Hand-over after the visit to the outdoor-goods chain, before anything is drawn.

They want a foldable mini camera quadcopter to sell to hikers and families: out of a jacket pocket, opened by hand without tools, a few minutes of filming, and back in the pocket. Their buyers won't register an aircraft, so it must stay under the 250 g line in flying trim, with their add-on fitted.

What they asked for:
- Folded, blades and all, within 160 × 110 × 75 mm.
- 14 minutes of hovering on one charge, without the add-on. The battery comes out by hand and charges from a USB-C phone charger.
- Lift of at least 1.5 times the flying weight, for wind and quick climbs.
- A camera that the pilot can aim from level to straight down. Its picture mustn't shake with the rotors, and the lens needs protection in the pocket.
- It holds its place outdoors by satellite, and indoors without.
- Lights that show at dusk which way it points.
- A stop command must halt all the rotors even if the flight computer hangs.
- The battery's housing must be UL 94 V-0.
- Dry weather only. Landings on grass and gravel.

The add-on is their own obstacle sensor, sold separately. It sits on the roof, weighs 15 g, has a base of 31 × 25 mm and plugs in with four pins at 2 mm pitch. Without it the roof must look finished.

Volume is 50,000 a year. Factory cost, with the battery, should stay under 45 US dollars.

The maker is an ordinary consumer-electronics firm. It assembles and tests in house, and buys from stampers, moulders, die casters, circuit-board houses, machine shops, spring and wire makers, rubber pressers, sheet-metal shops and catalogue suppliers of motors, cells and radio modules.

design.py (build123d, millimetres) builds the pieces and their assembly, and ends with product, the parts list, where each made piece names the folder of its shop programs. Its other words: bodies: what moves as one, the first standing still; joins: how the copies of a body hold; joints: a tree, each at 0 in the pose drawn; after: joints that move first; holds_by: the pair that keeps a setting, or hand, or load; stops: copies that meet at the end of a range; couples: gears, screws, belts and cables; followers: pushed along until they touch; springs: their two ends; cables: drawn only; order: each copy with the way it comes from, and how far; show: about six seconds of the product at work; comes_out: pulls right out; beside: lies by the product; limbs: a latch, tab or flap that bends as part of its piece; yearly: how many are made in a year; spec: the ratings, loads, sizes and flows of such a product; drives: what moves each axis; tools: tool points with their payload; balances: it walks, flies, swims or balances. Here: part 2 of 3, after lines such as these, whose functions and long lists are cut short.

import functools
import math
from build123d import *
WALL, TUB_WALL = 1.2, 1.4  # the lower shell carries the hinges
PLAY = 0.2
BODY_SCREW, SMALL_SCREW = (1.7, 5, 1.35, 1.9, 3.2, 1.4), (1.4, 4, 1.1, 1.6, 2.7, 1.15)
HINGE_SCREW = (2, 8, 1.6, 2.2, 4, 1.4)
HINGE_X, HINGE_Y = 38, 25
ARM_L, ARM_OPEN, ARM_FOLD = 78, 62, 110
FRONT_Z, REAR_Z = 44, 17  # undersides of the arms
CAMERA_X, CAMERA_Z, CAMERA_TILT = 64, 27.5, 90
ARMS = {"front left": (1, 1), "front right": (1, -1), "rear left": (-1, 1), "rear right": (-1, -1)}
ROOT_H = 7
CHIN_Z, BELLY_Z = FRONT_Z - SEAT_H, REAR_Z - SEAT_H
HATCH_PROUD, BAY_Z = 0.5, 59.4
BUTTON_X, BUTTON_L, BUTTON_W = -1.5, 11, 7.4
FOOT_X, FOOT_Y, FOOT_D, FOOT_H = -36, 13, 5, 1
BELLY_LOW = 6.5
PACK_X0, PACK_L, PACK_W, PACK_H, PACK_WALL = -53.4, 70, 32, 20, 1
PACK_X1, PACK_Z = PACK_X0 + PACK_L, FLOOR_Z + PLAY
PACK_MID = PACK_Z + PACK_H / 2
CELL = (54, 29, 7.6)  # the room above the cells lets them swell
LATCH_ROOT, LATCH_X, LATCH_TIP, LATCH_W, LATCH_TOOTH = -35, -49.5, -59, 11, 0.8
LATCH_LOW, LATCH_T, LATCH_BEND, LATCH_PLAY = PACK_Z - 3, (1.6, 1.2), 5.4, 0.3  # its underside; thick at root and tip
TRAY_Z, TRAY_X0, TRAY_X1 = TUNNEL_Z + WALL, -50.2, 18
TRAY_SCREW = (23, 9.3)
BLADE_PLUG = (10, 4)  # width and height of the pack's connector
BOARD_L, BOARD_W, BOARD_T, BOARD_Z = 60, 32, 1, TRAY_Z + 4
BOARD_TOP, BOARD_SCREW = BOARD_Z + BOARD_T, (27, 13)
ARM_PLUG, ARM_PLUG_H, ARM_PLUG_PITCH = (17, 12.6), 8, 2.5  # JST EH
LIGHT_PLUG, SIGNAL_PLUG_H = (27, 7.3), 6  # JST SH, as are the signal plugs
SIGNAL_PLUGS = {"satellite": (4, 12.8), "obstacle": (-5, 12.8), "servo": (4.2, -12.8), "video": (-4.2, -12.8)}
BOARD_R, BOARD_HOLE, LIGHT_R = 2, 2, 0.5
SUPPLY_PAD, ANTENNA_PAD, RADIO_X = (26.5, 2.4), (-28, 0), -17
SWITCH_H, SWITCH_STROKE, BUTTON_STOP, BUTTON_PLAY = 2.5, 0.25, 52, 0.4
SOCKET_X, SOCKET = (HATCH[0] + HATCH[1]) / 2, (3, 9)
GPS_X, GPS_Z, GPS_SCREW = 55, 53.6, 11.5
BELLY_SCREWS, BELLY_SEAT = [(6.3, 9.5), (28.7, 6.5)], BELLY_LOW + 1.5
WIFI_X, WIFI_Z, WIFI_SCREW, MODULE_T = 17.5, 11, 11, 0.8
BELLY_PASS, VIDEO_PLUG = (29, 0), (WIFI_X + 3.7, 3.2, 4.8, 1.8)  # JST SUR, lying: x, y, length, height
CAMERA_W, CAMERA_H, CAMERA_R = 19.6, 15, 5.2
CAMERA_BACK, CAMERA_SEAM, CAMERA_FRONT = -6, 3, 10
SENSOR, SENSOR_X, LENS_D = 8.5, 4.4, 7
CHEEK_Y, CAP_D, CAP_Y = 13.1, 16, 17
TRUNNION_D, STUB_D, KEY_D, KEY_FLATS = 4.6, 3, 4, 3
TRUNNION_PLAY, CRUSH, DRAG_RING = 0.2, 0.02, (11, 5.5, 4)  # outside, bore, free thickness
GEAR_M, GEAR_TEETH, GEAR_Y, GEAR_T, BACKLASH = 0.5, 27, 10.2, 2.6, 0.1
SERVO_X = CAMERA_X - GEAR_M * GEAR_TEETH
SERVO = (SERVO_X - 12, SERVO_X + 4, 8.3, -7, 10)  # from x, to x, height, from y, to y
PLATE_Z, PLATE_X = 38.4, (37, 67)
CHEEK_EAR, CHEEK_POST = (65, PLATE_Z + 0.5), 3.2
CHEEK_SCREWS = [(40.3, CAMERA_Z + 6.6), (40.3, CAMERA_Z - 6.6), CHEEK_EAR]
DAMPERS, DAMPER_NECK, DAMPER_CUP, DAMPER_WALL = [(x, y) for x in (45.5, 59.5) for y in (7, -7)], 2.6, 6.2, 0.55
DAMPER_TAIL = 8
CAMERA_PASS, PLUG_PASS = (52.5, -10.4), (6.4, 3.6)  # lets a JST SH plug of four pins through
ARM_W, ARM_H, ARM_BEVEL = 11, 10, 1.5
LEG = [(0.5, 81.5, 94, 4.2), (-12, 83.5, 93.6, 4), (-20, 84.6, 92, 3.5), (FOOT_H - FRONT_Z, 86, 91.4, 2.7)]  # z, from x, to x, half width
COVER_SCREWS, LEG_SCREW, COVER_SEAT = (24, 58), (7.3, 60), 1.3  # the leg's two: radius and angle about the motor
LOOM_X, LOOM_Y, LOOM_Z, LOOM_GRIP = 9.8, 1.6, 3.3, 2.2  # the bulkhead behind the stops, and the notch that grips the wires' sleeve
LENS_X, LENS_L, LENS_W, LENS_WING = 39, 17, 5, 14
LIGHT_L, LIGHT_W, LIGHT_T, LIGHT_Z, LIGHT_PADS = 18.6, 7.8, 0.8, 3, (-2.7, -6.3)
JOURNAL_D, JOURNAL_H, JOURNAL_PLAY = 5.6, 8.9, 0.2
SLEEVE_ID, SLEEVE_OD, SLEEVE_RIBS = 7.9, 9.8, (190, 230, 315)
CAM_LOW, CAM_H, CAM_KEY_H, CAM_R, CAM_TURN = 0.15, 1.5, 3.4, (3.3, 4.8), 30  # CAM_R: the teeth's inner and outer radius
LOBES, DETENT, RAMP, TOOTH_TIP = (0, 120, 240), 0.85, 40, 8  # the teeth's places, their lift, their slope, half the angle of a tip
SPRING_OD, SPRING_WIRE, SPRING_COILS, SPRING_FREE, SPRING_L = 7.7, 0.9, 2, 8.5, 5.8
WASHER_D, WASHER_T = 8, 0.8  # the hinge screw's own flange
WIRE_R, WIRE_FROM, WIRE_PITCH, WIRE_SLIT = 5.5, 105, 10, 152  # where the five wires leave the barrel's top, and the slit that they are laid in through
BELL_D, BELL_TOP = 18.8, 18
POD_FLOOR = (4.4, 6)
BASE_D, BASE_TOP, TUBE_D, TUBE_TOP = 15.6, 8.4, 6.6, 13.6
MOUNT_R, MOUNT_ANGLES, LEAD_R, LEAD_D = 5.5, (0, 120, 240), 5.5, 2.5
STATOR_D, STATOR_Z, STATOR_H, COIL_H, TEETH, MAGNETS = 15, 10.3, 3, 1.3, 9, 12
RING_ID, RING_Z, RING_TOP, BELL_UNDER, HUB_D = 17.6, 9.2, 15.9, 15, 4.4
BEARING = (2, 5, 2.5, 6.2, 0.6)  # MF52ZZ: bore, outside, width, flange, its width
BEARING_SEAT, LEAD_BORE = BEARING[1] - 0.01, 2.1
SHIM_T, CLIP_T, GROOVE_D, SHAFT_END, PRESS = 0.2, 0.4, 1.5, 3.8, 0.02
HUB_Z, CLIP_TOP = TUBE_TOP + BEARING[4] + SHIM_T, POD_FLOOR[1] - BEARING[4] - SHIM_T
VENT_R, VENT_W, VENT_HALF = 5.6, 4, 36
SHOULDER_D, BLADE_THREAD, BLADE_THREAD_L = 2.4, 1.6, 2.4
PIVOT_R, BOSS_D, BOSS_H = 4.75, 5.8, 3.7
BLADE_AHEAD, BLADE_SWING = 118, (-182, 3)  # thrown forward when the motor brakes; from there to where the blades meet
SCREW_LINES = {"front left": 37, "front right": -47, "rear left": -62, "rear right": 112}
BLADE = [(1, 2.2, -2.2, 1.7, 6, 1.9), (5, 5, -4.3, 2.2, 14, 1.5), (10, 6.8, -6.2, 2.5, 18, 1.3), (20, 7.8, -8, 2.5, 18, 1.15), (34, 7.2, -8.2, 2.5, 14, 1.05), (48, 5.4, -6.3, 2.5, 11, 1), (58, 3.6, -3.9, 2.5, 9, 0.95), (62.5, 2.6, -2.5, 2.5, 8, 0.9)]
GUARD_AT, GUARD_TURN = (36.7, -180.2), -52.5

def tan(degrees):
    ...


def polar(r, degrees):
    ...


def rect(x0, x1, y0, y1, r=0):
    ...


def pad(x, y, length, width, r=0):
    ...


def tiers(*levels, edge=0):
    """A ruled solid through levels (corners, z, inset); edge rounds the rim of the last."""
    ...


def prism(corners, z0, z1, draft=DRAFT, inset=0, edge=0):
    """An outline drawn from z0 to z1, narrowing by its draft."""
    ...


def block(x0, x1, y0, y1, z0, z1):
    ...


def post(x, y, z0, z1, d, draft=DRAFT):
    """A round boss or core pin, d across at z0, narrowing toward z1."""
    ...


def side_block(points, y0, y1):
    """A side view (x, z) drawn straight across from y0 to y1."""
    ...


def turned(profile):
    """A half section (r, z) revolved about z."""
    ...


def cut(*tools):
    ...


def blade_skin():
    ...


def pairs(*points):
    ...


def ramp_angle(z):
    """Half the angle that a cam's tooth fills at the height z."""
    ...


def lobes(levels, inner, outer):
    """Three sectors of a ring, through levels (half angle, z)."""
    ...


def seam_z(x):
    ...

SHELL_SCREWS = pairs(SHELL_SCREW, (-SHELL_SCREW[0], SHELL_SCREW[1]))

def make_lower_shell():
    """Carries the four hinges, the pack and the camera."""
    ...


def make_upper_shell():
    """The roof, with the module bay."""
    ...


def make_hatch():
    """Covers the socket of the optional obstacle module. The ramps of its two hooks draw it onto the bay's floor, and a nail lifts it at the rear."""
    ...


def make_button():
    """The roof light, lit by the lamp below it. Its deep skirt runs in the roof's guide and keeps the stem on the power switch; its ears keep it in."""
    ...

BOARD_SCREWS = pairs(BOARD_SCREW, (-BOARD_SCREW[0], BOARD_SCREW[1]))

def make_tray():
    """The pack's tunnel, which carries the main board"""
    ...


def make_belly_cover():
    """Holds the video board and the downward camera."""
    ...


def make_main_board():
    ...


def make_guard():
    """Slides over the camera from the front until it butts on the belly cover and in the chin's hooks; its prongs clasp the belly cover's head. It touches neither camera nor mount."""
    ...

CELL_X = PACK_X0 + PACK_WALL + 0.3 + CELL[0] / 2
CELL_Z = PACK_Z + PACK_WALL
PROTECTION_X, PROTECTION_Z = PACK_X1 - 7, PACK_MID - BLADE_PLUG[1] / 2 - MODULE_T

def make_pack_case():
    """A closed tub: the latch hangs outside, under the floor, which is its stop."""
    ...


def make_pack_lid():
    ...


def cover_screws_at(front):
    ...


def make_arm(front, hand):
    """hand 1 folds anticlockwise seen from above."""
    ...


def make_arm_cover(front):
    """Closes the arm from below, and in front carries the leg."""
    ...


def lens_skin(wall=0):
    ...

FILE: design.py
def make_lens():
    """Shines down through the cover, and sideways through two wings in the arm's lower edges."""
    with BuildPart() as lens:
        add([lens_skin(), prism(pad(LENS_X, 0, LIGHT_L + 2.2, LIGHT_W + 0.2, 0.6), WALL, LIGHT_Z, 0)])
        add(prism(pad(LENS_X, 0, LENS_WING, ARM_W), LIGHT_Z - LIGHT_T, WALL, 0))
        for wing in (rect(LENS_X - LENS_WING / 2, LENS_X + LENS_WING / 2, *sorted((side * ARM_W / 2, side * (ARM_W / 2 - WALL)))) for side in (1, -1)):
            add(tiers((wing, WALL, 0), (wing, 0, 0.02), ([(LENS_X + (x - LENS_X) * 0.75, y, r) for x, y, r in wing], -WALL, 0.06)))
        cut(lens_skin(1), block(LENS_X - LIGHT_L / 2 - 0.1, LENS_X + LIGHT_L / 2 + 0.1, -6, 6, LIGHT_Z - LIGHT_T, 5))
    return lens.part


def make_light_board():
    with BuildPart() as board:
        with BuildSketch():
            RectangleRounded(LIGHT_L, LIGHT_W, LIGHT_R)
        extrude(amount=LIGHT_T)
    return board.part


def make_hinge_cam():
    """Keyed in the arm's barrel. Its three teeth stand on the ramps of the seat's notches and press the arm onto its stop, open or folded"""
    bore, key, tip = JOURNAL_D / 2 + 0.18, ramp_angle(CAM_LOW), -PLAY - DETENT
    with BuildPart() as cam:
        add(turned([(bore + 0.2, CAM_LOW), (SLEEVE_ID / 2 - 0.05, CAM_LOW), (SLEEVE_ID / 2 - 0.05, CAM_H), (bore, CAM_H), (bore, CAM_LOW + 0.2)]))
        add(lobes([(TOOTH_TIP, tip), (key, CAM_LOW), (key - 0.2, CAM_H)], *CAM_R))
        # the keys rise round the spring, and find their keyways before it is pressed
        add(lobes([(key - 0.2, CAM_H), (key - 0.4, CAM_KEY_H - 0.8), (key - 7, CAM_KEY_H)], SLEEVE_ID / 2 + 0.02, CAM_R[1]))
    return cam.part


def make_ring(outside, inside, height):
    with BuildPart() as ring:
        with BuildSketch():
            Circle(outside / 2)
            Circle(inside / 2, mode=Mode.SUBTRACT)
        extrude(amount=height)
    return ring.part


def make_hinge_spring():
    return make_ring(SPRING_OD, SPRING_OD - 2 * SPRING_WIRE, SPRING_L)


# ---------------------------------------------------------------- Motors and blades
def make_motor_base():
    """Takes both bearings and the stator"""
    bore, low = BEARING_SEAT / 2, POD_FLOOR[1]
    with BuildPart() as base:
        add(turned([(bore, low), (BASE_D / 2, low), (BASE_D / 2, BASE_TOP - 0.3), (BASE_D / 2 - 0.3, BASE_TOP), (TUBE_D / 2 + 0.5, BASE_TOP), (TUBE_D / 2 + 0.5, STATOR_Z),
                    (TUBE_D / 2 - 0.02, STATOR_Z), (TUBE_D / 2 - 0.02, TUBE_TOP - 0.2), (TUBE_D / 2 - 0.22, TUBE_TOP), (bore + 0.15, TUBE_TOP), (bore, TUBE_TOP - 0.15)]))
        with Locations(*((*polar(MOUNT_R, a), BASE_TOP) for a in MOUNT_ANGLES)):
            Hole(0.8)
        with Locations((-LEAD_R, 0, BASE_TOP)):
            Hole(LEAD_D / 2)
    return base.part


def make_bell():
    """The rotor's cap, with two windows and the threads of the blade screws."""
    bore, rim, spigot = BEARING[0] / 2, BELL_D / 2, RING_ID / 2 - 0.02
    with BuildPart() as bell:
        add(turned([(bore, HUB_Z), (HUB_D / 2, HUB_Z), (HUB_D / 2, BELL_UNDER), (spigot - 0.2, BELL_UNDER), (spigot, BELL_UNDER + 0.2), (spigot, RING_TOP),
                    (rim, RING_TOP), (rim, BELL_TOP - 0.4), (rim - 0.4, BELL_TOP), (bore, BELL_TOP)]))
        with BuildSketch(Plane.XY.offset(BELL_TOP)):
            for middle in (90, 270):
                SlotArc(Edge.make_circle(VENT_R, start_angle=middle - VENT_HALF, end_angle=middle + VENT_HALF), VENT_W)
            with Locations((PIVOT_R, 0), (-PIVOT_R, 0)):
                Circle(BLADE_THREAD / 2)
        extrude(amount=BELL_UNDER - BELL_TOP, mode=Mode.SUBTRACT)
    return bell.part


def make_shaft():
    r, seat, groove = BEARING[0] / 2, (BEARING[0] + PRESS) / 2, CLIP_TOP - CLIP_T - 0.05
    with BuildPart() as shaft:
        add(turned([(0, SHAFT_END), (r - 0.2, SHAFT_END), (r, SHAFT_END + 0.2), (r, groove), (GROOVE_D / 2, groove), (GROOVE_D / 2, CLIP_TOP), (r, CLIP_TOP),
                    (r, HUB_Z), (seat, HUB_Z), (seat, BELL_TOP - 0.2), (r - 0.2, BELL_TOP), (0, BELL_TOP)]))
    return shaft.part


def make_stator():
    with BuildPart() as stator:
        with BuildSketch(Plane.XY.offset(STATOR_Z)):
            Circle(STATOR_D / 2)
            Circle(STATOR_D / 2 - 0.6, mode=Mode.SUBTRACT)
            with PolarLocations(STATOR_D / 2, TEETH, 180 / TEETH):
                Rectangle(2, 1, mode=Mode.SUBTRACT)
            Circle(TUBE_D / 2 + 0.8)
            with PolarLocations(5.5, TEETH):
                Rectangle(3.4, 1.3)
            Circle(TUBE_D / 2, mode=Mode.SUBTRACT)
        extrude(amount=STATOR_H)
        coil = Plane.YZ * prism(pad(0, STATOR_Z + STATOR_H / 2, 2.9, STATOR_H + 2 * COIL_H, 1.2), 4.4, 6.7, 0)
        add([Rot(0, 0, 360 * k / TEETH) * coil for k in range(TEETH)])
    return stator.part


def make_magnet_ring():
    with BuildPart() as ring:
        add(Pos(0, 0, RING_Z) * make_ring(BELL_D, RING_ID, RING_TOP - RING_Z))
        with BuildSketch(Plane.XY.offset(STATOR_Z - 0.3)):
            with PolarLocations(STATOR_D / 2 + 0.2 + 0.65, MAGNETS):
                Rectangle(1.3, 3.3)
        extrude(amount=STATOR_H + 0.6)
    return ring.part


def make_bearing_outer():
    _, outside, width, flange, rim = BEARING
    with BuildPart() as ring:
        add(turned([(1.7, 0), (flange / 2, 0), (flange / 2, rim), (outside / 2, rim), (outside / 2, width), (1.7, width)]))
    return ring.part


def make_blade(spin):
    """spin 1 turns anticlockwise seen from above."""
    with BuildPart() as blade:
        add(blade_skin())
        add([post(0, 0, BLADE[0][3], z, BOSS_D, 1) for z in (0.1, BOSS_H)])
        cut(post(0, 0, -1, 5, SHOULDER_D + 0.15, 0))
        if spin < 0:
            mirror(about=Plane.XZ, mode=Mode.REPLACE)
    return blade.part


def make_blade_screw():
    top = BOSS_H + 0.1
    with BuildPart() as screw:
        add(turned([(0, -BLADE_THREAD_L), (BLADE_THREAD / 2, -BLADE_THREAD_L), (BLADE_THREAD / 2, 0), (SHOULDER_D / 2, 0), (SHOULDER_D / 2, top), (2, top), (2, top + 1.1), (1.7, top + 1.4), (0, top + 1.4)]))
        with BuildSketch(Plane.XY.offset(top + 1.4)):
            RegularPolygon(0.75, 6, major_radius=False)
        extrude(amount=-1, mode=Mode.SUBTRACT)
    return screw.part


# ---------------------------------------------------------------- Camera. Its own pieces lie about the tilt axis.
def forward(solid):
    """Drawn as (y, z) and raised along x."""
    return Plane.YZ * solid


def across(solid):
    """Drawn as (x, z) and raised along -y."""
    return Plane.XZ * solid


def rod(x, z, y0, y1, d, draft=0):
    return across(post(x, z, -y0, -y1, d, draft))


CAMERA_FACE = pad(0, 0, CAMERA_W, CAMERA_H, CAMERA_R)


def camera_back_skin(wall=0):
    return forward(prism(CAMERA_FACE, 0, CAMERA_BACK + wall, draft=1, inset=wall, edge=CAMERA_R - 0.3 - wall).fuse(prism(CAMERA_FACE, 0, CAMERA_SEAM + wall, 0.6 * (1 - 2 * bool(wall)), inset=wall)))


def camera_front_skin(wall=0):
    return forward(prism(CAMERA_FACE, CAMERA_SEAM - wall, CAMERA_FRONT - wall, draft=3, inset=wall - wall * tan(3), edge=0 if wall else 1.2))


def keyed_shaft(y0, y1, more=0):
    return (rod(0, 0, y0, y1, KEY_D + more) & block(-(KEY_FLATS + more) / 2, (KEY_FLATS + more) / 2, y0 - 1, y1 + 1, -5, 5)).solid()


def lead_channel():
    """Through the right trunnion, open to the front: the lead is laid in with its plug on."""
    return across(prism(rect(-0.8, CAMERA_SEAM + 1, -0.8, 0.8, 0.79), CAMERA_W / 2 - 2.2, CAP_Y, 0))


def make_camera_back():
    with BuildPart() as back:
        add(camera_back_skin())
        add([rod(0, 0, 0.9 - CAMERA_W / 2, 0.5 - CHEEK_Y, TRUNNION_D), keyed_shaft(CAMERA_W / 2 - 0.9, GEAR_Y + GEAR_T + 0.1), rod(0, 0, GEAR_Y, CAP_Y - 1.6, STUB_D - 0.05)])
        cut(camera_back_skin(WALL), lead_channel())
        add([forward(post(0, z, CAMERA_BACK + 0.7, SENSOR_X, 1.9)) for z in (3, -3)])
    return back.part


def make_camera_front():
    grip, inner = SENSOR / 2 + 0.1, CAMERA_FRONT - WALL
    with BuildPart() as front:
        add([camera_front_skin(), forward(post(0, 0, CAMERA_FRONT - 0.5, CAMERA_FRONT + 0.8, LENS_D + 3, 10))])
        cut(camera_front_skin(WALL), forward(post(0, 0, inner - 1, CAMERA_FRONT + 2, LENS_D + PLAY, 0)))
        # four ribs centre the camera module, and their ends enter the back
        for turn, half in ((0, CAMERA_W / 2), (90, CAMERA_H / 2), (180, CAMERA_W / 2), (270, CAMERA_H / 2)):
            rib = prism(rect(grip - 0.05, half - 0.7, -0.62, 0.62), inner + 0.5, CAMERA_SEAM, 0.6).fuse(prism(rect(grip + 0.1, half - WALL - 0.1, -0.52, 0.52), CAMERA_SEAM, CAMERA_SEAM - 1.2, 0))
            add(forward(Rot(0, 0, turn) * rib))
    return front.part


def make_gear():
    """Involute, 20 degrees; one sits on the servo's flats and one on the camera's"""
    pitch = GEAR_M * GEAR_TEETH / 2
    base, root, tip = pitch * math.cos(math.radians(20)), pitch - 1.25 * GEAR_M, pitch + GEAR_M
    involute = lambda r: math.degrees(math.tan(a := math.acos(min(base / r, 1))) - a)
    half = lambda r: 90 / GEAR_TEETH - math.degrees(BACKLASH / 4 / pitch) + involute(pitch) - involute(r)
    with BuildPart() as gear:
        with BuildSketch():
            with BuildLine():
                for k in range(GEAR_TEETH):
                    a, step = 360 * k / GEAR_TEETH, 360 / GEAR_TEETH
                    up, down = ([polar(r, a + s * half(r)) for r in (root, base, pitch, tip)] for s in (-1, 1))
                    Line(up[0], up[1])
                    ThreePointArc(*up[1:])
                    Line(up[3], down[3])
                    ThreePointArc(*down[:0:-1])
                    Polyline(down[1], down[0], polar(root, a + step - half(root)))
            make_face()
        extrude(amount=GEAR_T)
        cut(Rot(90, 0, 0) * keyed_shaft(-1, GEAR_T + 1, -0.08))  # the flats carry the torque, and the cheek keeps the gear on
    return gear.part


CHEEK = [(CAMERA_X, CAMERA_Z - 7.6, 0), (PLATE_X[1], CAMERA_Z, 0), (PLATE_X[1], PLATE_Z, 0), (PLATE_X[0], PLATE_Z, 0), (PLATE_X[0], CAMERA_Z - 9.5, 2.5), (44, CAMERA_Z - 9.5, 3), (48, CAMERA_Z - 7.6, 3)]


def cap(side, wall=0):
    """The round cap over a trunnion, or with a wall its hollow."""
    return across(prism(pad(CAMERA_X, CAMERA_Z, CAP_D + 0.02, CAP_D + 0.02, CAP_D / 2), -side * (CHEEK_Y - wall), -side * (CAP_Y - wall), draft=1, inset=wall, edge=0 if wall else 1))


def cheek(side):
    return across(prism(CHEEK, -side * CHEEK_Y, -side * (CHEEK_Y + WALL), 0))


def plate_holes():
    return [*(post(x, y, PLATE_Z + 1, PLATE_Z - 1.6, DAMPER_CUP, 0) for x, y in DAMPERS), prism(pad(*CAMERA_PASS, *PLUG_PASS, 1), PLATE_Z + 1, PLATE_Z - 1.6, 0)]


def cheek_pilots():
    return [rod(x, z, CHEEK_Y, CHEEK_Y + WALL - SMALL_SCREW[1] - 0.7, SMALL_SCREW[2]) for x, z in CHEEK_SCREWS]


def make_bracket():
    """The right cheek, the plate that hangs on the dampers, and the servo's socket."""
    x0, x1, high, low_y, top_y = SERVO
    socket = rect(x0, x1, CAMERA_Z - high / 2, CAMERA_Z + high / 2)
    with BuildPart() as bracket:
        add([cheek(-1), cap(-1)])
        cut(cap(-1, WALL))
        add(across(tiers((rect(*PLATE_X, PLATE_Z - 1.4, PLATE_Z), CHEEK_Y, 0), (rect(PLATE_X[0] + 0.3, PLATE_X[1] - 0.3, PLATE_Z - 1.12, PLATE_Z), -CHEEK_Y, 0))))
        add(across(prism(socket, CHEEK_Y, 1.5 - top_y, 0.55, inset=-1.35)))
        add([rod(x, z, CHEEK_Y, -CHEEK_Y, CHEEK_POST, -0.55) for x, z in CHEEK_SCREWS[:2]])
        ear = [(-1.68, -0.8), (1.68, -0.8), (1.62, 0.9), (0.9, 1.6), (-0.9, 1.6), (-1.62, 0.9)]
        add(side_block([(CHEEK_EAR[0] + x, CHEEK_EAR[1] + z) for x, z in ear], CHEEK_Y - 4.7, CHEEK_Y))
        cut(across(prism(socket, CHEEK_Y, -top_y, -0.55, inset=0.02)), across(prism(rect(SERVO_X - 2.5, SERVO_X + 2.5, CAMERA_Z, CAMERA_Z + 7), CHEEK_Y, -top_y, -0.55)))
        add([across(prism(pad(x, CAMERA_Z, 1.1, high + 1), CHEEK_Y, -low_y, 0.6)) for x in (x0 + 3, x0 + 7.5)])
        # crush ribs hold the servo up to the socket's mouth, and with it the gears' centre distance
        mouth, reach = CHEEK_Y + top_y - 1.5, 0.4 - CRUSH
        rib = turned([(0, 0), (0.4 + (mouth - 1) * tan(0.55), 0), (0.4, mouth - 1), (0.2, mouth), (0, mouth)])
        ribs = [(x0 - reach, 0), (x1 + reach, 0), *((x, side * (high / 2 + reach)) for x in (x0 + 5.2, x1 - 1) for side in (1, -1))]
        add([Location((x, -CHEEK_Y, CAMERA_Z + z), (-90, 0, 0)) * rib for x, z in ribs])
        # the bearing of the right trunnion, slit for the video lead
        add(rod(CAMERA_X, CAMERA_Z, WALL / 2 - CAP_Y, -CAMERA_W / 2 - 0.05, TRUNNION_D + 2.4, 0.6))
        cut(rod(CAMERA_X, CAMERA_Z, WALL - CAP_Y, -9, TRUNNION_D + TRUNNION_PLAY - 0.06, -0.6), across(Location((CAMERA_X, CAMERA_Z, 0), (0, 0, 150)) * prism(rect(1, 4.2, -0.8, 0.8), CAP_Y - WALL, 9, -0.6)))
        cut(*plate_holes(), *cheek_pilots())
    return bracket.part


def make_gear_cheek():
    with BuildPart() as cover:
        add([cheek(1), cap(1), across(prism(pad(CHEEK_EAR[0], CHEEK_EAR[1] - 1.2, 4, 6, 1.8), -CHEEK_Y, -CHEEK_Y - WALL, 0))])
        cut(cap(1, WALL))
        add([rod(CAMERA_X, CAMERA_Z, CAP_Y - WALL / 2, CHEEK_Y, STUB_D + 2.4, 0.6), across(prism(pad(SERVO[0] + 2, CAMERA_Z, 1.1, 6), -CHEEK_Y, -SERVO[4]))])
        add([rod(x, z, CHEEK_Y, CHEEK_Y - 1.4, CHEEK_POST + 2.2) - rod(x, z, CHEEK_Y, CHEEK_Y - 2, CHEEK_POST + 0.15, -1) for x, z in CHEEK_SCREWS[:2]])  # collars that centre it on the bracket's posts
        cut(rod(CAMERA_X, CAMERA_Z, CAP_Y - WALL, CHEEK_Y - 1, STUB_D - 0.05 + TRUNNION_PLAY), *(rod(x, z, CHEEK_Y - 1, CAP_Y, SMALL_SCREW[3]) for x, z in CHEEK_SCREWS))
    return cover.part


def make_damper():
    """A stem that is drawn into the chin by its tail, and a cup buttoned into the camera's plate; the cup's floor is the spring, 0.4 N/mm"""
    neck, cup, low, high, skin = DAMPER_NECK / 2, DAMPER_CUP / 2, PLATE_Z - 1.35, CHIN_Z + TUB_WALL, CHIN_Z - 1.4
    with BuildPart() as damper:
        with BuildSketch(Plane.XZ):
            with BuildLine():
                Polyline((1.1, skin), (1.1, CHIN_Z - 0.9), (2, CHIN_Z - 0.6), (2, CHIN_Z), (neck, CHIN_Z), (neck, high), (1.9, high), (1.9, high + 0.4), (0.7, high + 2),
                         (0.7, high + DAMPER_TAIL), (0, high + DAMPER_TAIL),
                         (0, skin - DAMPER_WALL), (cup - DAMPER_WALL, skin - DAMPER_WALL), (cup - DAMPER_WALL, low - 1), (cup, low - 1), (cup + 0.6, low - 0.5), (cup + 0.6, low), (cup, low),
                         (cup, PLATE_Z), (cup + 0.6, PLATE_Z), (cup + 0.6, PLATE_Z + 0.55), (cup, PLATE_Z + 0.8), (cup, skin - 0.3), (cup - 0.3, skin), close=True)
            make_face()
        revolve()
    return damper.part


# ---------------------------------------------------------------- Bought units and standard parts
def unit(solids, holes=()):
    with BuildPart() as part:
        add(solids)
        if holes:
            cut(*holes)
    return part.part


def make_screw(d, length, head, height, tip):
    """A pan head screw with a cross recess; tip is the length of its point."""
    shank = turned([(0, -length), (d / 2 - min(tip * 0.5, d / 2 - 0.15), -length), (d / 2, tip - length), (d / 2, 0), (head / 2, 0), (head / 2, height * 0.55), (head * 0.33, height), (0, height)])
    return unit([shank], [prism(pad(0, 0, *size), height + 0.1, height * 0.45, 0) for size in ((head * 0.5, 0.35), (0.35, head * 0.5))])


def make_tapping_screw(size):
    return make_screw(size[0], size[1], size[4], size[5], 0.8 * size[0])


def make_hinge_screw():
    return unit([Pos(0, 0, WASHER_T) * make_tapping_screw((HINGE_SCREW[0], HINGE_SCREW[1] + WASHER_T, *HINGE_SCREW[2:])), post(0, 0, 0, WASHER_T, WASHER_D, 0)])


def make_clip():
    return unit([make_ring(4, GROOVE_D, CLIP_T)], [prism([(0, -0.6, 0), (2.2, -1, 0), (2.2, 1, 0), (0, 0.6, 0)], -1, 1, 0)])


def make_lead_sleeve():
    return make_ring(LEAD_D - 0.05, LEAD_BORE, BASE_TOP - POD_FLOOR[0])


def make_foot():
    return unit([turned([(0, 0), (FOOT_D / 2, 0), (FOOT_D / 2 - 0.4, -FOOT_H), (0, -FOOT_H)])])


def make_cell():
    return unit([forward(prism(pad(0, CELL[2] / 2, CELL[1], CELL[2], 2), -CELL[0] / 2, CELL[0] / 2, 0))])


def plug_blades(more=0):
    return [block(PACK_X1 - 3.5 - more, PACK_X1 + 0.5, y - 0.25 - more, y + 0.25 + more, PACK_MID - 1.2 - more, PACK_MID + 1.2 + more) for y in (-3, -1, 1, 3)]


def make_protection_board():
    top, (w, h) = PROTECTION_Z + MODULE_T, BLADE_PLUG
    usb = lambda inset, y0, y1: across(prism(pad(PROTECTION_X, top + 1.6, 9, 3.2, 1.4), -y0, -y1, 0, inset))  # USB-C socket
    return unit([prism(pad(PROTECTION_X, 0, 11.4, PACK_W - 2.6, 0.5), PROTECTION_Z, top, 0), block(PACK_X1 - 5.5, PACK_X1, -w / 2, w / 2, top, top + h),
                 usb(0, 8.7, PACK_W / 2 - 0.1), block(PROTECTION_X - 4.5, PROTECTION_X - 0.5, -8, -3, top, top + 1)], [*plug_blades(0.03), usb(0.3, 9.7, PACK_W)])


def make_pack_plug():
    w, h = BLADE_PLUG
    part = lambda x0, x1, more: block(x0, x1, -w / 2 - more, w / 2 + more, PACK_MID - h / 2 - more, PACK_MID + h / 2 + more)
    return unit([part(PACK_X1, TRAY_X1 - 0.05, 1.2), part(PACK_X1, TRAY_X1 + 2, 0), part(TRAY_X1 + 1.45, TRAY_X1 + 2.2, 1.2), *plug_blades()])


def make_plug(length, width, height):
    """A keyed header with its plug in it."""
    return unit([block(-length / 2, length / 2, -width / 2, width / 2, 0, height * 0.75), block(0.3 - length / 2, length / 2 - 0.3, 0.5 - width / 2, width / 2 - 0.5, 0, height)],
                [block(-length / 5, length / 5, -width, 0.5 - width / 2, height * 0.3, height)])


def make_switch_body():
    return unit([block(-2.1, 2.1, -1.6, 1.6, 0, 1.7)], [post(0, 0, 1 - SWITCH_STROKE, 3, 2.1, 0)])


def make_switch_key():
    return unit([post(0, 0, 1, SWITCH_H, 2, 0)])


def make_control_radio():
    """Hangs under the main board."""
    return unit([block(-5, 5, -5, 5, -MODULE_T, 0), block(-4, 4, -4.5, 4.5, -2, -MODULE_T)])


def make_obstacle_socket():
    long, wide = SOCKET
    return unit([block(-long / 2, long / 2, -wide / 2, wide / 2, -4, 0), block(-long / 2 - 0.7, long / 2 + 0.7, -wide / 2 - 0.7, wide / 2 + 0.7, 0, 0.8)], [post(0, y, 1, -3, 0.8, 0) for y in (-3, -1, 1, 3)])


def make_satellite_module():
    return unit([prism(pad(0, 0, 17, 28, 1.5), -MODULE_T, 0, 0), prism(pad(0, 0, 15, 15, 1.5), 0, 4, 0), block(-6, 6, -6, 6, -MODULE_T - 1.8, -MODULE_T)],
                [post(0, y, 1, -2, SMALL_SCREW[3], 0) for y in (GPS_SCREW, -GPS_SCREW)])


def make_video_board():
    return unit([prism(pad(0, 0, 17, 28, 1.5), 0, MODULE_T, 0), block(-7, 3, -6, 6, MODULE_T, MODULE_T + 1.5)], [post(0, y, -1, 2, SMALL_SCREW[3], 0) for y in (WIFI_SCREW, -WIFI_SCREW)])


def make_flow_camera():
    deep = WIFI_Z - BELLY_LOW - WALL
    return unit([block(-3.5, 3.5, -3.5, 3.5, -deep, 0), post(0, 0, 0, -deep - WALL, 5.1, 0)], [post(0, 0, -deep - WALL - 0.1, 0.3 - deep - WALL, 3.6, 45)])


def make_camera_module():
    end = CAMERA_FRONT + 0.6
    return unit([block(SENSOR_X, CAMERA_FRONT - WALL, -SENSOR / 2, SENSOR / 2, -SENSOR / 2, SENSOR / 2), forward(post(0, 0, SENSOR_X, end, LENS_D, 0))], [forward(post(0, 0, end + 0.1, end - 0.6, 5.4, 60))])


def make_servo_case():
    x0, x1, high, y0, y1 = SERVO
    return unit([across(prism(rect(x0, x1, CAMERA_Z - high / 2, CAMERA_Z + high / 2, 0.8), -y0, -y1, 0))], [rod(SERVO_X, CAMERA_Z, y1 - 3, y1 + 1, KEY_D + 0.1)])


def make_servo_output():
    return unit([rod(0, 0, SERVO[4] - 3, GEAR_Y, KEY_D), keyed_shaft(GEAR_Y, GEAR_Y + GEAR_T)])


# ---------------------------------------------------------------- Places
def hand(name):
    """1 where the arm folds anticlockwise; its rotor turns the other way."""
    return ARMS[name][0] * ARMS[name][1]


def arm_at(name):
    sx, sy = ARMS[name]
    return Location((sx * HINGE_X, sy * HINGE_Y, FRONT_Z if sx > 0 else REAR_Z), (0, 0, sy * (ARM_OPEN if sx > 0 else 180 - ARM_OPEN)))


def on_arm(name, x=0, y=0, z=0):
    return [round(v, 3) for v in (arm_at(name) * Pos(x, hand(name) * y, z)).position]


def rotor_at(name):
    return Location(on_arm(name, ARM_L), (0, 0, SCREW_LINES[name]))


def pivots(name):
    return [rotor_at(name) * Rot(0, 0, turn) * Pos(PIVOT_R, 0, BELL_TOP) for turn in (0, 180)]


def on_arms(*places):
    return [arm_at(name) * place for name in ARMS for place in places]


def on_rotors(*places):
    return [rotor_at(name) * place for name in ARMS for place in places]


FLIP = Rot(180, 0, 0)
AXLE = Pos(CAMERA_X, 0, CAMERA_Z)
BEARING_SEATS = (Pos(0, 0, POD_FLOOR[1] - BEARING[4]), Pos(0, 0, TUBE_TOP + BEARING[4]) * FLIP)
CLOCKWISE, ANTICLOCKWISE = ([name for name in ARMS if hand(name) == way] for way in (1, -1))

if __name__ == "__main__":
    body_screw, small_screw, motor_screw = make_tapping_screw(BODY_SCREW), make_tapping_screw(SMALL_SCREW), make_screw(1.6, 4, 3.2, 1.3, 0.2)
    front_cover, rear_cover, lens, light_board = make_arm_cover(True), make_arm_cover(False), make_lens(), make_light_board()
    cam, spring, hinge_screw, foot = make_hinge_cam(), make_hinge_spring(), make_hinge_screw(), make_foot()
    base, bell, shaft, stator, magnets = make_motor_base(), make_bell(), make_shaft(), make_stator(), make_magnet_ring()
    outer, inner, shim, clip = make_bearing_outer(), make_ring(3.3, BEARING[0], BEARING[2]), make_ring(3, BEARING[0] + 0.05, SHIM_T), make_clip()
    cw, ccw, blade_screw, gear, damper, cell = make_blade(-1), make_blade(1), make_blade_screw(), make_gear(), make_damper(), make_cell()
    arm_plug, video_plug = make_plug(10, 3.8, ARM_PLUG_H), make_plug(4.8, VIDEO_PLUG[3], VIDEO_PLUG[2])
    light_plug, signal_plug, satellite_plug = (make_plug(pins + 2, 2.9, SIGNAL_PLUG_H) for pins in (2, 4, 6))
    sleeve, light_at = make_lead_sleeve(), Pos(LENS_X, 0, LIGHT_Z) * FLIP
    assembly = Compound(children=[
        Location() * make_lower_shell(),  # Lower shell-1
        Location() * make_upper_shell(),  # Upper shell-1
        Location() * make_hatch(),  # Bay hatch-1
        Location() * make_button(),  # Power button-1
        Location() * make_tray(),  # Tray-1
        Location() * make_belly_cover(),  # Belly cover-1

        Pos(0, 0, BOARD_Z) * make_main_board(),  # Main board-1
        Pos(RADIO_X, 0, BOARD_Z) * make_control_radio(),  # Control radio-1
        *[Location((sx * ARM_PLUG[0], sy * ARM_PLUG[1], BOARD_TOP), (0, 0, 90 - 90 * sy)) * arm_plug for sx, sy in ARMS.values()],  # Arm plug
        *[Location((x, y, BOARD_TOP), (0, 0, 0 if y > 0 else 180)) * signal_plug for name, (x, y) in SIGNAL_PLUGS.items() if name != "satellite"],  # Signal plug
        Pos(*SIGNAL_PLUGS["satellite"], BOARD_TOP) * satellite_plug,  # Satellite plug-1
        *[Location((sx * LIGHT_PLUG[0], sy * LIGHT_PLUG[1], BOARD_TOP), (0, 0, -90 * sx)) * light_plug for sx, sy in ARMS.values()],  # Light plug
        Pos(BUTTON_X, 0, BOARD_TOP) * make_switch_body(),  # Power switch-1
        Pos(BUTTON_X, 0, BOARD_TOP) * make_switch_key(),  # Power switch key-1
        Pos(SOCKET_X, 0, BAY_Z) * make_obstacle_socket(),  # Obstacle socket-1
        Pos(GPS_X, 0, GPS_Z) * make_satellite_module(),  # Satellite module-1
        Pos(WIFI_X, 0, WIFI_Z) * make_video_board(),  # Video board-1
        Pos(WIFI_X, 0, WIFI_Z) * make_flow_camera(),  # Flow camera-1
        *[Location((x, y, WIFI_Z + MODULE_T + VIDEO_PLUG[3] / 2), (0, 90, 90)) * video_plug for x, y in pairs(VIDEO_PLUG[:2])],  # Video plug
        Location() * make_pack_plug(),  # Pack plug-1
        Location() * make_pack_case(),  # Pack case-1
        Location() * make_pack_lid(),  # Pack lid-1
        *[Pos(CELL_X, 0, CELL_Z + k * CELL[2]) * cell for k in (0, 1)],  # Cell
        Location() * make_protection_board(),  # Protection board-1
        arm_at("front left") * make_arm(True, 1),  # Front left arm-1
        arm_at("front right") * make_arm(True, -1),  # Front right arm-1
        arm_at("rear left") * make_arm(False, -1),  # Rear left arm-1
        arm_at("rear right") * make_arm(False, 1),  # Rear right arm-1
        *[place * front_cover for place in on_arms(Pos())[:2]],  # Front arm cover
        *[place * rear_cover for place in on_arms(Pos())[2:]],  # Rear arm cover
        *[place * lens for place in on_arms(Pos())[:2]],  # Red lens
        *[place * lens for place in on_arms(Pos())[2:]],  # Green lens
        *[place * light_board for place in on_arms(light_at)[:2]],  # Red light board
        *[place * light_board for place in on_arms(light_at)[2:]],  # Green light board
        *[arm_at(name) * Rot(0, 0, hand(name) * CAM_TURN) * cam for name in ARMS],  # Hinge cam
        *[place * spring for place in on_arms(Pos(0, 0, CAM_H))],  # Hinge spring
        *[place * hinge_screw for place in on_arms(Pos(0, 0, JOURNAL_H))],  # Hinge screw
        *[place * small_screw for place in on_arms(*(Pos(x, 0, COVER_SEAT) * FLIP for x in COVER_SCREWS))],  # Cover screw
        *[place * small_screw for place in on_arms(*(Pos(x, y, COVER_SEAT) * FLIP for x, y in cover_screws_at(True)[2:]))[:4]],  # Leg screw
        *[place * base for place in on_arms(Pos(ARM_L, 0))],  # Motor base
        *[place * stator for place in on_arms(Pos(ARM_L, 0) * Rot(0, 0, 180))],  # Motor stator
        *[place * sleeve for place in on_arms(Pos(ARM_L - LEAD_R, 0, POD_FLOOR[0]))],  # Lead sleeve
        *[arm_at(name) * Location((LOOM_X - 1, hand(name) * LOOM_Y, LOOM_Z), (0, 90, 0)) * sleeve for name in ARMS],  # Loom sleeve
        *[place * outer for place in on_rotors(*BEARING_SEATS)],  # Bearing outer ring
        *[place * inner for place in on_rotors(*BEARING_SEATS)],  # Bearing inner ring
        *[place * motor_screw for place in on_arms(*(Pos(ARM_L, 0) * Pos(*polar(MOUNT_R, a), POD_FLOOR[0]) * FLIP for a in MOUNT_ANGLES))],  # Motor screw
        *[place * bell for place in on_rotors(Pos())],  # Motor bell
        *[place * magnets for place in on_rotors(Pos())],  # Motor rotor
        *[place * shaft for place in on_rotors(Pos())],  # Motor shaft
        *[place * shim for place in on_rotors(Pos(0, 0, CLIP_TOP), Pos(0, 0, HUB_Z - SHIM_T))],  # Shim
        *[place * clip for place in on_rotors(Pos(0, 0, CLIP_TOP - CLIP_T))],  # Shaft clip
        *[place * blade_screw for name in ARMS for place in pivots(name)],  # Blade screw
        *[place * Rot(0, 0, -BLADE_AHEAD) * cw for name in CLOCKWISE for place in pivots(name)],  # Clockwise blade
        *[place * Rot(0, 0, BLADE_AHEAD) * ccw for name in ANTICLOCKWISE for place in pivots(name)],  # Anticlockwise blade
        *[place * foot for place in on_arms(Pos((LEG[-1][1] + LEG[-1][2]) / 2, 0, LEG[-1][0]))[:2] + [Pos(x, y, FOOT_H) for x, y in pairs((FOOT_X, FOOT_Y))]],  # Foot
        Location() * make_bracket(),  # Camera bracket-1
        Location() * make_gear_cheek(),  # Gear cheek-1
        Location((CAMERA_X, CAP_Y - WALL, CAMERA_Z), (90, 0, 0)) * make_ring(*DRAG_RING),  # Drag ring-1
        *[Pos(x, y) * damper for x, y in DAMPERS],  # Damper
        Location() * make_servo_case(),  # Servo case-1
        Pos(SERVO_X, 0, CAMERA_Z) * make_servo_output(),  # Servo output-1
        *[Location((x, GEAR_Y + GEAR_T, CAMERA_Z), (90, 0, 0)) * gear for x in (SERVO_X, CAMERA_X)],  # Tilt gear
        AXLE * make_camera_back(),  # Camera back-1
        AXLE * make_camera_front(),  # Camera front-1
        AXLE * make_camera_module(),  # Camera module-1
        *[Location((x, CHEEK_Y + WALL, z), (-90, 0, 0)) * small_screw for x, z in CHEEK_SCREWS],  # Cheek screw
        *[Pos(x, y, seam_z(x) - 1.4) * FLIP * body_screw for x, y in SHELL_SCREWS],  # Shell screw
        *[Pos(x, y, TRAY_Z) * body_screw for x, y in pairs(TRAY_SCREW)],  # Tray screw
        *[Pos(x, y, BOARD_TOP) * body_screw for x, y in BOARD_SCREWS],  # Board screw
        *[Pos(x, y, BELLY_SEAT) * FLIP * body_screw for x, y in pairs(*BELLY_SCREWS)],  # Belly screw
        *[Pos(x, y, WIFI_Z + MODULE_T) * small_screw for x, y in pairs((WIFI_X, WIFI_SCREW))],  # Video board screw
        *[Pos(x, y, GPS_Z - MODULE_T) * FLIP * small_screw for x, y in pairs((GPS_X, GPS_SCREW))],  # Satellite screw
        Location((*GUARD_AT, 0), (0, 0, GUARD_TURN)) * make_guard(),  # Camera guard-1
    ])


# ---------------------------------------------------------------- The product
GREY, BLACK = "#34373b plastic", "black plastic"
UP, DOWN = [0, 0, 1], [0, 0, -1]


def copies(piece, count, first=1):
    return [f"{piece}-{first + k}" for k in range(count)]


def made(folder, material="ABS", finish=GREY):
    return {"folder": folder, "material": material, "finish": finish}


def bought(name, material, finish, grams, **more):
    return {"bought": name, "material": material, "finish": finish, "grams": grams, **more}


def put(names, way=UP, travel=30, **more):
    return {"put": [names] if isinstance(names, str) else names, "from": way, "travel": travel, **more}


def cable(d, finish, *runs):
    """runs: a body, then its points, then the next body."""
    through = []
    for item in runs:
        if isinstance(item, str):
            body = item
        else:
            through.append([body, [round(v, 2) for v in item]])
    return {"d": d, "finish": f"{finish} rubber", "through": through}


def arm_wires(name):
    """The motor's three phases and the light's pair: laid through the loom's sleeve, round the spring's and out of the barrel's top, and by a slack loop to their plugs."""
    sx, sy = ARMS[name]
    wires = []
    for k, (d, colour, z) in enumerate(((0.9, "black", 5.25), (0.9, "blue", 4.3), (0.9, "yellow", 3.35), (0.5, "red", 2.6), (0.5, "white", 2.05))):
        leave = WIRE_FROM + k * WIRE_PITCH
        if k < 3:
            x, y = (a + b for a, b in zip((ARM_L - LEAD_R, 0), polar(0.55, 120 * k)))
            path = [(x, y, STATOR_Z - COIL_H), (x, y, POD_FLOOR[0] - 0.5), (x - 2.6, 0.8 * (1 - k) + 0.8, 2.7), (64, 2.4, z - 0.7), (58, 3.2, z + 0.5), (42, 3, z + 0.6)]
            pin = (sx * ARM_PLUG[0] + sy * ARM_PLUG_PITCH * (k - 1), sy * ARM_PLUG[1], BOARD_TOP + ARM_PLUG_H)
        else:
            x, y = LENS_X + LIGHT_PADS[k - 3], 2.2 - 0.6 * (k - 3)
            path = [(x, 0, LIGHT_Z), (x - 1.2, 0.6, LIGHT_Z + 1.5), (27.5, y, z + 1)]
            pin = (sx * LIGHT_PLUG[0], sy * LIGHT_PLUG[1] + sx * (3.5 - k), BOARD_TOP + SIGNAL_PLUG_H)
        aside, up = polar(*((0.55, 90), (0.55, 330), (0.55, 210), (0.78, 150), (0.78, 270))[k])
        path += [(24, 3.2, z + 0.45), (18.5, 2.7, z), *((LOOM_X + x, LOOM_Y + aside, LOOM_Z + up) for x in (3.2, -1.2)), *((*polar(WIRE_R, a), z) for a in range(35, leave - 30, 20)),
                 (*polar(WIRE_R, leave - 14), z), (*polar(WIRE_R, leave), ROOT_H - 0.6), (*polar(WIRE_R, leave + 3), ROOT_H + 1.2)]
        if sx > 0:
            loop = [(31.5 + 0.5 * k, sy * (21.5 - 0.3 * k), 54.2), (HINGE_X - 3 + 0.3 * k, sy * (16.5 - 0.8 * k), 55), (29, sy * (13.5 - 0.8 * k), 55.2 - 0.3 * k)]
        else:
            loop = [(-31.5 - k, sy * (20.5 - 0.3 * k), 28.5), (-33 - k, sy * 18.3, 33), (-34 - k, sy * 18.25, 39), (-31 - k, sy * 16.5, 49)]
        over = (pin[0] + sx * 1.6, pin[1], pin[2] + 3.6)
        wires.append(cable(d, colour, f"{name} arm", *(on_arm(name, *p) for p in path), "frame", *loop, over, pin))
    return wires


def from_plug(name, lean=1.2):
    x, y = SIGNAL_PLUGS[name]
    return (x, y, BOARD_TOP + SIGNAL_PLUG_H), (x + lean, y * 0.85, BOARD_TOP + SIGNAL_PLUG_H + 3.5)


def to_belly(x, side):
    """Down the tub in a loop that lets the belly cover hang 30 below it, and into a plug of the video board."""
    z = WIFI_Z + MODULE_T + VIDEO_PLUG[3] / 2
    return ((x, -2, 39), (x, -11, 35), (x, -14, 30.5), (x, -10, 27), (x, 3, 26), (x, 8, 23), (x, 4, 19.8), (BELLY_PASS[0] + 1, side * 1.8, 17),
            (BELLY_PASS[0], side * 2, BELLY_Z - 0.4), (BELLY_PASS[0] - 1.8, side * 2.9, z), (VIDEO_PLUG[0] + VIDEO_PLUG[2], side * VIDEO_PLUG[1], z))


def stowed(name):
    """The rotor's turn and the second blade's swing that lay both blades along the folded body."""
    along = (0 if ARMS[name][0] > 0 else 180) - hand(name) * ARM_FOLD
    return {f"{name} rotor": (hand(name) * (SCREW_LINES[name] - along) - BLADE_AHEAD) % 360, f"{name} blade 2": -178}


def folded(*names):
    return {joint: value for name in names for joint, value in {**stowed(name), f"{name} fold": ARM_FOLD}.items()}


bodies, joins, joints, stops, followers, springs, drives, arm_steps, hinge_steps, blade_steps = {"frame": []}, [], [], [], [], [], [], [], [], []
for n, name in enumerate(ARMS, 1):
    front, spin, twin = ARMS[name][0] > 0, [0, 0, -hand(name)], (n - 1) % 2 + 1
    arm, cover = f"{name.capitalize()} arm-1", f"{'Front' if front else 'Rear'} arm cover-{twin}"
    lens, light = (f"{'Red' if front else 'Green'} {piece}-{twin}" for piece in ("lens", "light board"))
    base, stator, bell, ring, shaft, clip, cam, spring = (f"{piece}-{n}" for piece in ("Motor base", "Motor stator", "Motor bell", "Motor rotor", "Motor shaft", "Shaft clip", "Hinge cam", "Hinge spring"))
    outers, inners, shims, pins, cover_screws = (copies(piece, 2, 2 * n - 1) for piece in ("Bearing outer ring", "Bearing inner ring", "Shim", "Blade screw", "Cover screw"))
    mounts, sleeve, loom = copies("Motor screw", 3, 3 * n - 2), f"Lead sleeve-{n}", f"Loom sleeve-{n}"
    cover_screws += copies("Leg screw", 2, 2 * n - 1) * front
    blades = copies("Clockwise blade" if name in CLOCKWISE else "Anticlockwise blade", 2, 1 if front else 3)
    bodies |= {f"{name} arm": [arm, cover, lens, light, base, stator, sleeve, loom, spring, *outers, *mounts, *cover_screws, *[f"Foot-{n}"] * front], f"{name} cam": [cam],
               f"{name} rotor": [bell, ring, shaft, clip, *inners, *shims, *pins], f"{name} blade 1": blades[:1], f"{name} blade 2": blades[1:]}
    joins += [[stator, base, "glue"], [sleeve, base, "glue"], [loom, arm, "press"], *([outer, base, "press"] for outer in outers),
              [ring, bell, "glue"],  # the bell is then balanced with putty inside its rim, which is left out
              [shaft, bell, "press"],  # pressed to a gauge, which sets the rotor's end play
              *([inner, shaft, "press"] for inner in inners),  # a push fit, held along the shaft by the balls, shims and clip
              [f"Foot-{n}", cover if front else "Lower shell-1", "glue"]]
    joints += [{"name": f"{name} fold", "type": "hinge", "on": "frame", "moves": f"{name} arm", "at": on_arm(name, z=ROOT_H / 2), "axis": [0, 0, hand(name)], "range": [0, ARM_FOLD],
                "after": {**stowed(name), **(folded(name.replace("front", "rear")) if front else {})}, "holds_by": [cam, "Lower shell-1"]},
               {"name": f"{name} detent", "type": "slide", "on": f"{name} arm", "moves": f"{name} cam", "at": on_arm(name, z=CAM_H / 2), "axis": UP, "range": [0, DETENT + 0.15]},
               {"name": f"{name} rotor", "type": "hinge", "on": f"{name} arm", "moves": f"{name} rotor", "at": on_arm(name, ARM_L, z=STATOR_Z), "axis": spin}]
    for k, place in enumerate(pivots(name), 1):
        joints.append({"name": f"{name} blade {k}", "type": "hinge", "on": f"{name} rotor", "moves": f"{name} blade {k}", "at": list((place * Pos(0, 0, BOSS_H / 2)).position), "axis": spin,
                       "range": list(BLADE_SWING), "holds_by": "load"})
        stops += [{"joint": f"{name} blade {k}", "at": end, "between": blades} for end in BLADE_SWING]
    stops += [{"joint": f"{name} fold", "at": end, "between": [arm, "Lower shell-1"]} for end in (0, ARM_FOLD)]
    followers.append({"joint": f"{name} detent", "between": [cam, "Lower shell-1"], "toward": -1})
    springs.append({"copy": spring, "from": [f"{name} cam", on_arm(name, z=CAM_H)], "to": [f"{name} arm", on_arm(name, z=CAM_H + SPRING_L)]})
    drives.append({"joint": f"{name} rotor", "by": [stator, ring], "rated": 0.006, "peak": 0.011, "speed": 10200 * 6})  # hover: 0.55 N at 7,300 rpm; peak: 1.07 N
    arm_steps += [
        {"group": f"{name} bell", "steps": [{"put": [bell]}, put(shaft, UP), put(ring, DOWN), put(shims[1], DOWN)]},
        {"group": f"{name} motor", "steps": [{"put": [base]}, put([outers[0], inners[0]], DOWN), put([outers[1], inners[1]]), put(stator), put(sleeve, DOWN), put(f"@{name} bell"), put(shims[0], DOWN),
                                             put(clip, [*polar(-1, SCREW_LINES[name]), 0], 12)]},
        {"group": f"{name} cover", "steps": [{"put": [cover]}, put(lens), put(light)]},
        {"group": f"{name} arm", "steps": [{"put": [arm]}, put(f"@{name} motor"), put(mounts, DOWN), put(loom, DOWN), put(f"@{name} cover", DOWN), put(cover_screws, DOWN)]}]
    # the arm is set loosely on the free spring, already keyed; the screw bites 5 mm before it draws the arm down
    hinge_steps += [put(cam), put(spring), put(f"@{name} arm", UP, 70), put(f"Hinge screw-{n}")]
    blade_steps += [put(blades[0]), put(blades[1]), put(pins)]

bodies |= {"camera": ["Camera back-1", "Camera front-1", "Camera module-1", "Tilt gear-2"], "servo output": ["Servo output-1", "Tilt gear-1"],
           "button": ["Power button-1", "Power switch key-1"], "pack": ["Pack case-1", "Pack lid-1", "Protection board-1", *copies("Cell", 2)]}
FLIGHT = {f"{name} blade {k}": -BLADE_AHEAD for name in ARMS for k in (1, 2)}
SERVO_NAME, MOTOR_NAME = "micro servo 2 g, 5 V, 0.015 N m, plastic gears 250:1 with potentiometer", "frameless outrunner motor 1503, 9 teeth, 12 magnets, 2000 rpm/V, 7.4 V 19 W"
SWITCH_NAME = "tactile switch PTS810 SJG, 4 N"
BOARD_PLUGS = [*copies("Arm plug", 4), *copies("Light plug", 4), *copies("Signal plug", 3), "Satellite plug-1"]

product = {
    "name": "Folding camera quadcopter",
    "yearly": 50000,
    "pieces": {
        "Lower shell": made("lower_shell"), "Upper shell": made("upper_shell"), "Bay hatch": made("hatch"), "Belly cover": made("belly_cover"),
        "Power button": made("button", "PC", "#4f7dff plastic"), "Tray": made("tray", "PC-ABS V0", BLACK), "Camera guard": made("guard", "PC", "#1b1615 plastic"),
        "Pack case": made("pack_case", "PC-ABS V0"), "Pack lid": made("pack_lid", "PC-ABS V0"),
        **{f"{name.capitalize()} arm": made(name.replace(" ", "_") + "_arm", "PA6-GF30") for name in ARMS},
        "Front arm cover": made("front_cover", "PA6-GF30"), "Rear arm cover": made("rear_cover", "PA6-GF30"),
        "Red lens": made("lens", "PC", "#ff4a34 plastic"), "Green lens": made("lens", "PC", "#52e04a plastic"),
        "Main board": made("main_board", "FR4", "#1d3f96 plastic"), "Red light board": made("red_light_board", "FR4", "white plastic"), "Green light board": made("green_light_board", "FR4", "white plastic"),
        "Hinge cam": made("hinge_cam", "acetal (POM)", "white plastic"), "Hinge spring": made("hinge_spring", "spring steel", "spring steel"),
        "Motor base": made("motor_base", "aluminium 6061-T6", "aluminium"), "Motor bell": made("bell", "aluminium 6061-T6", "aluminium"),
        "Motor shaft": made("shaft", "stainless steel 420", "stainless steel"),
        "Clockwise blade": made("clockwise_blade", "PA6-GF30", "#5a5b60 plastic"), "Anticlockwise blade": made("anticlockwise_blade", "PA6-GF30", "#5a5b60 plastic"),
        "Camera bracket": made("bracket"), "Gear cheek": made("gear_cheek"), "Camera back": made("camera_back"), "Camera front": made("camera_front"),
        "Tilt gear": made("gear", "acetal (POM)", BLACK), "Damper": made("damper", "silicone", "black rubber"),
        "Motor stator": bought(MOTOR_NAME, "copper", "copper", 3.2), "Motor rotor": bought(MOTOR_NAME, "steel", "stainless steel", 2.8),
        **{f"Bearing {ring} ring": bought("flanged ball bearing MF52ZZ 2 x 5 x 2.5", "steel", "stainless steel", grams) for ring, grams in (("outer", 0.15), ("inner", 0.07))},
        "Shim": {"bought": "brass shim washer 2 x 3 x 0.2", "material": "brass", "finish": "brass"}, "Shaft clip": {"bought": "DIN6799 1.5"},
        "Motor screw": {"bought": "ISO7045 M1.6x4"},  # set with thread lock
        "Blade screw": bought("shoulder screw M1.6, shoulder 2.4 x 3.8, with thread lock", "steel", "zinc steel", 0.3,
                              threads=[{"male": True, "d": BLADE_THREAD, "pitch": 0.35, "from": [0, 0, 0], "to": [0, 0, -BLADE_THREAD_L]}]),
        "Hinge screw": bought("washer-head tapping screw 2 x 8, washer 8", "steel", "zinc steel", 0.55,
                              threads=[{"male": True, "d": HINGE_SCREW[0], "pitch": -0.8, "from": [0, 0, 0], "to": [0, 0, -HINGE_SCREW[1]]}]),
        **{f"{use} screw": {"bought": "TAPPING 1.7x5"} for use in ("Shell", "Tray", "Board", "Belly")},
        **{f"{use} screw": {"bought": "TAPPING 1.4x4"} for use in ("Cover", "Leg", "Cheek", "Video board", "Satellite")},
        "Lead sleeve": {"bought": "heat-shrink sleeve 2.5 x 4", "material": "rubber", "finish": "black rubber"},  # shrunk onto the wires
        "Loom sleeve": {"bought": "split silicone sleeve 2.5 x 4", "material": "silicone", "finish": "black rubber"},
        # squeezed by a quarter, it drags on the camera's gear with 2 N mm, so that the camera doesn't nod in the play of its gears
        "Drag ring": {"bought": "self-adhesive foam washer 5.5 x 11 x 4", "material": "foam", "finish": "black rubber"},
        "Foot": {"bought": "FOOT 5x1"},
        "Servo case": bought(SERVO_NAME, "plastic", BLACK, 2), "Servo output": bought(SERVO_NAME, "plastic", "white plastic", 0.1),
        "Camera module": bought("CMOS camera module 720p with lens, 3.3 V 0.2 W", "plastic", BLACK, 0.8),
        "Flow camera": bought("optical flow camera module, 3.3 V 0.1 W", "plastic", BLACK, 0.4),
        "Video board": bought("WiFi video transmitter module, 5 V 1 W", "FR4", "green paint", 2.5),
        "Control radio": bought("2.4 GHz radio module with its own processor, 3.3 V 0.05 W", "FR4", "green paint", 0.4),
        "Satellite module": bought("GPS and compass module with patch antenna, 5 V 0.15 W", "FR4", "#c9b79c paint", 5),
        "Obstacle socket": bought("socket, 4 pins at 2 mm, with lead", "plastic", BLACK, 0.3),
        "Arm plug": bought("connector JST EH, 3 pins, header and plug, 3 A", "plastic", "white plastic", 0.35),
        **{f"{use} plug": bought(f"connector JST SH, {pins} pins, header and plug, 1 A", "plastic", "white plastic", grams) for use, pins, grams in (("Light", 2, 0.07), ("Signal", 4, 0.1), ("Satellite", 6, 0.14))},
        "Video plug": bought("connector JST SUR, 4 pins, side-entry header and plug, 0.5 A", "plastic", "white plastic", 0.05),
        "Power switch": bought(SWITCH_NAME, "plastic", BLACK, 0.05), "Power switch key": bought(SWITCH_NAME, "plastic", BLACK, 0.01),
        "Pack plug": bought("blade connector, 4 blades, 15 A", "plastic", BLACK, 0.6),
        "Cell": bought("lithium polymer pouch cell 762954, 3.7 V 1100 mAh 15C", "aluminium", "aluminium", 22),
        "Protection board": bought("2S protection and USB-C charging module with thermistor, fuse and blade socket, 12 A", "FR4", "green paint", 2),
    },
    "bodies": bodies,
    "joins": [*joins, ["Bay hatch-1", "Upper shell-1", "snap"], ["Obstacle socket-1", "Upper shell-1", "glue"], ["Flow camera-1", "Video board-1", "solder"],
              *([part, "Main board-1", "solder"] for part in (*BOARD_PLUGS, "Power switch-1", "Control radio-1")), *([plug, "Video board-1", "solder"] for plug in copies("Video plug", 2)),
              ["Servo case-1", "Camera bracket-1", "press"], ["Drag ring-1", "Gear cheek-1", "glue"],
              ["Pack lid-1", "Pack case-1", "weld"], ["Cell-1", "Pack case-1", "glue"], ["Cell-2", "Cell-1", "glue"],
              ["Camera front-1", "Camera back-1", "glue"], ["Tilt gear-1", "Servo output-1", "press"], ["Tilt gear-2", "Camera back-1", "press"],
              *([damper, part, "snap"] for damper in copies("Damper", 4) for part in ("Camera bracket-1", "Lower shell-1"))],
    "joints": [*joints,
               {"name": "camera tilt", "type": "hinge", "on": "frame", "moves": "camera", "at": [CAMERA_X, 0, CAMERA_Z], "axis": [0, 1, 0], "range": [0, CAMERA_TILT]},
               {"name": "servo", "type": "hinge", "on": "frame", "moves": "servo output", "at": [SERVO_X, SERVO[4], CAMERA_Z], "axis": [0, 1, 0]},
               {"name": "power button", "type": "slide", "on": "frame", "moves": "button", "at": [BUTTON_X, 0, BUTTON_STOP], "axis": DOWN, "range": [-BUTTON_PLAY, SWITCH_STROKE],
                "holds_by": ["Power switch key-1", "Power switch-1"]},  # in its free play the button lifts off the key, which stays
               {"name": "pack", "type": "slide", "on": "frame", "moves": "pack", "at": [PACK_X0 + PACK_L / 2, 0, PACK_MID], "axis": [-1, 0, 0], "range": [0, PACK_L + 2], "comes_out": True,
                "after": {"pack latch": LATCH_BEND}, "holds_by": ["Pack case-1", "Lower shell-1"]}],
    "limbs": [{"name": "pack latch", "of": "Pack case-1", "box": [[LATCH_TIP - 0.3, -LATCH_W / 2 - 0.3, LATCH_LOW - 3], [LATCH_ROOT - 0.3, LATCH_W / 2 + 0.3, LATCH_LOW + LATCH_T[0] + 0.3]],
               "at": [LATCH_ROOT - 0.3, 0, LATCH_LOW + LATCH_T[0] / 2], "axis": [0, 1, 0], "range": [0, LATCH_BEND]}],
    "stops": [*stops, {"joint": "power button", "at": -BUTTON_PLAY, "between": ["Power button-1", "Upper shell-1"]},
              {"joint": "power button", "at": SWITCH_STROKE, "between": ["Power switch key-1", "Power switch-1"]}, {"joint": "pack", "at": 0, "between": ["Protection board-1", "Pack plug-1"]}],
    "couples": [{"follows": "servo", "drive": "camera tilt", "ratio": -1, "between": ["Tilt gear-1", "Tilt gear-2"]}],
    "followers": followers,
    "springs": springs,
    "drives": [*drives, {"joint": "camera tilt", "by": ["Servo case-1", "Servo output-1"], "rated": 0.005, "peak": 0.015, "speed": 30}],
    "tools": [{"on": "Camera module-1", "at": [CAMERA_X + CAMERA_FRONT, 0, CAMERA_Z], "payload_kg": 0}],
    "balances": True,
    "beside": ["Camera guard-1"],
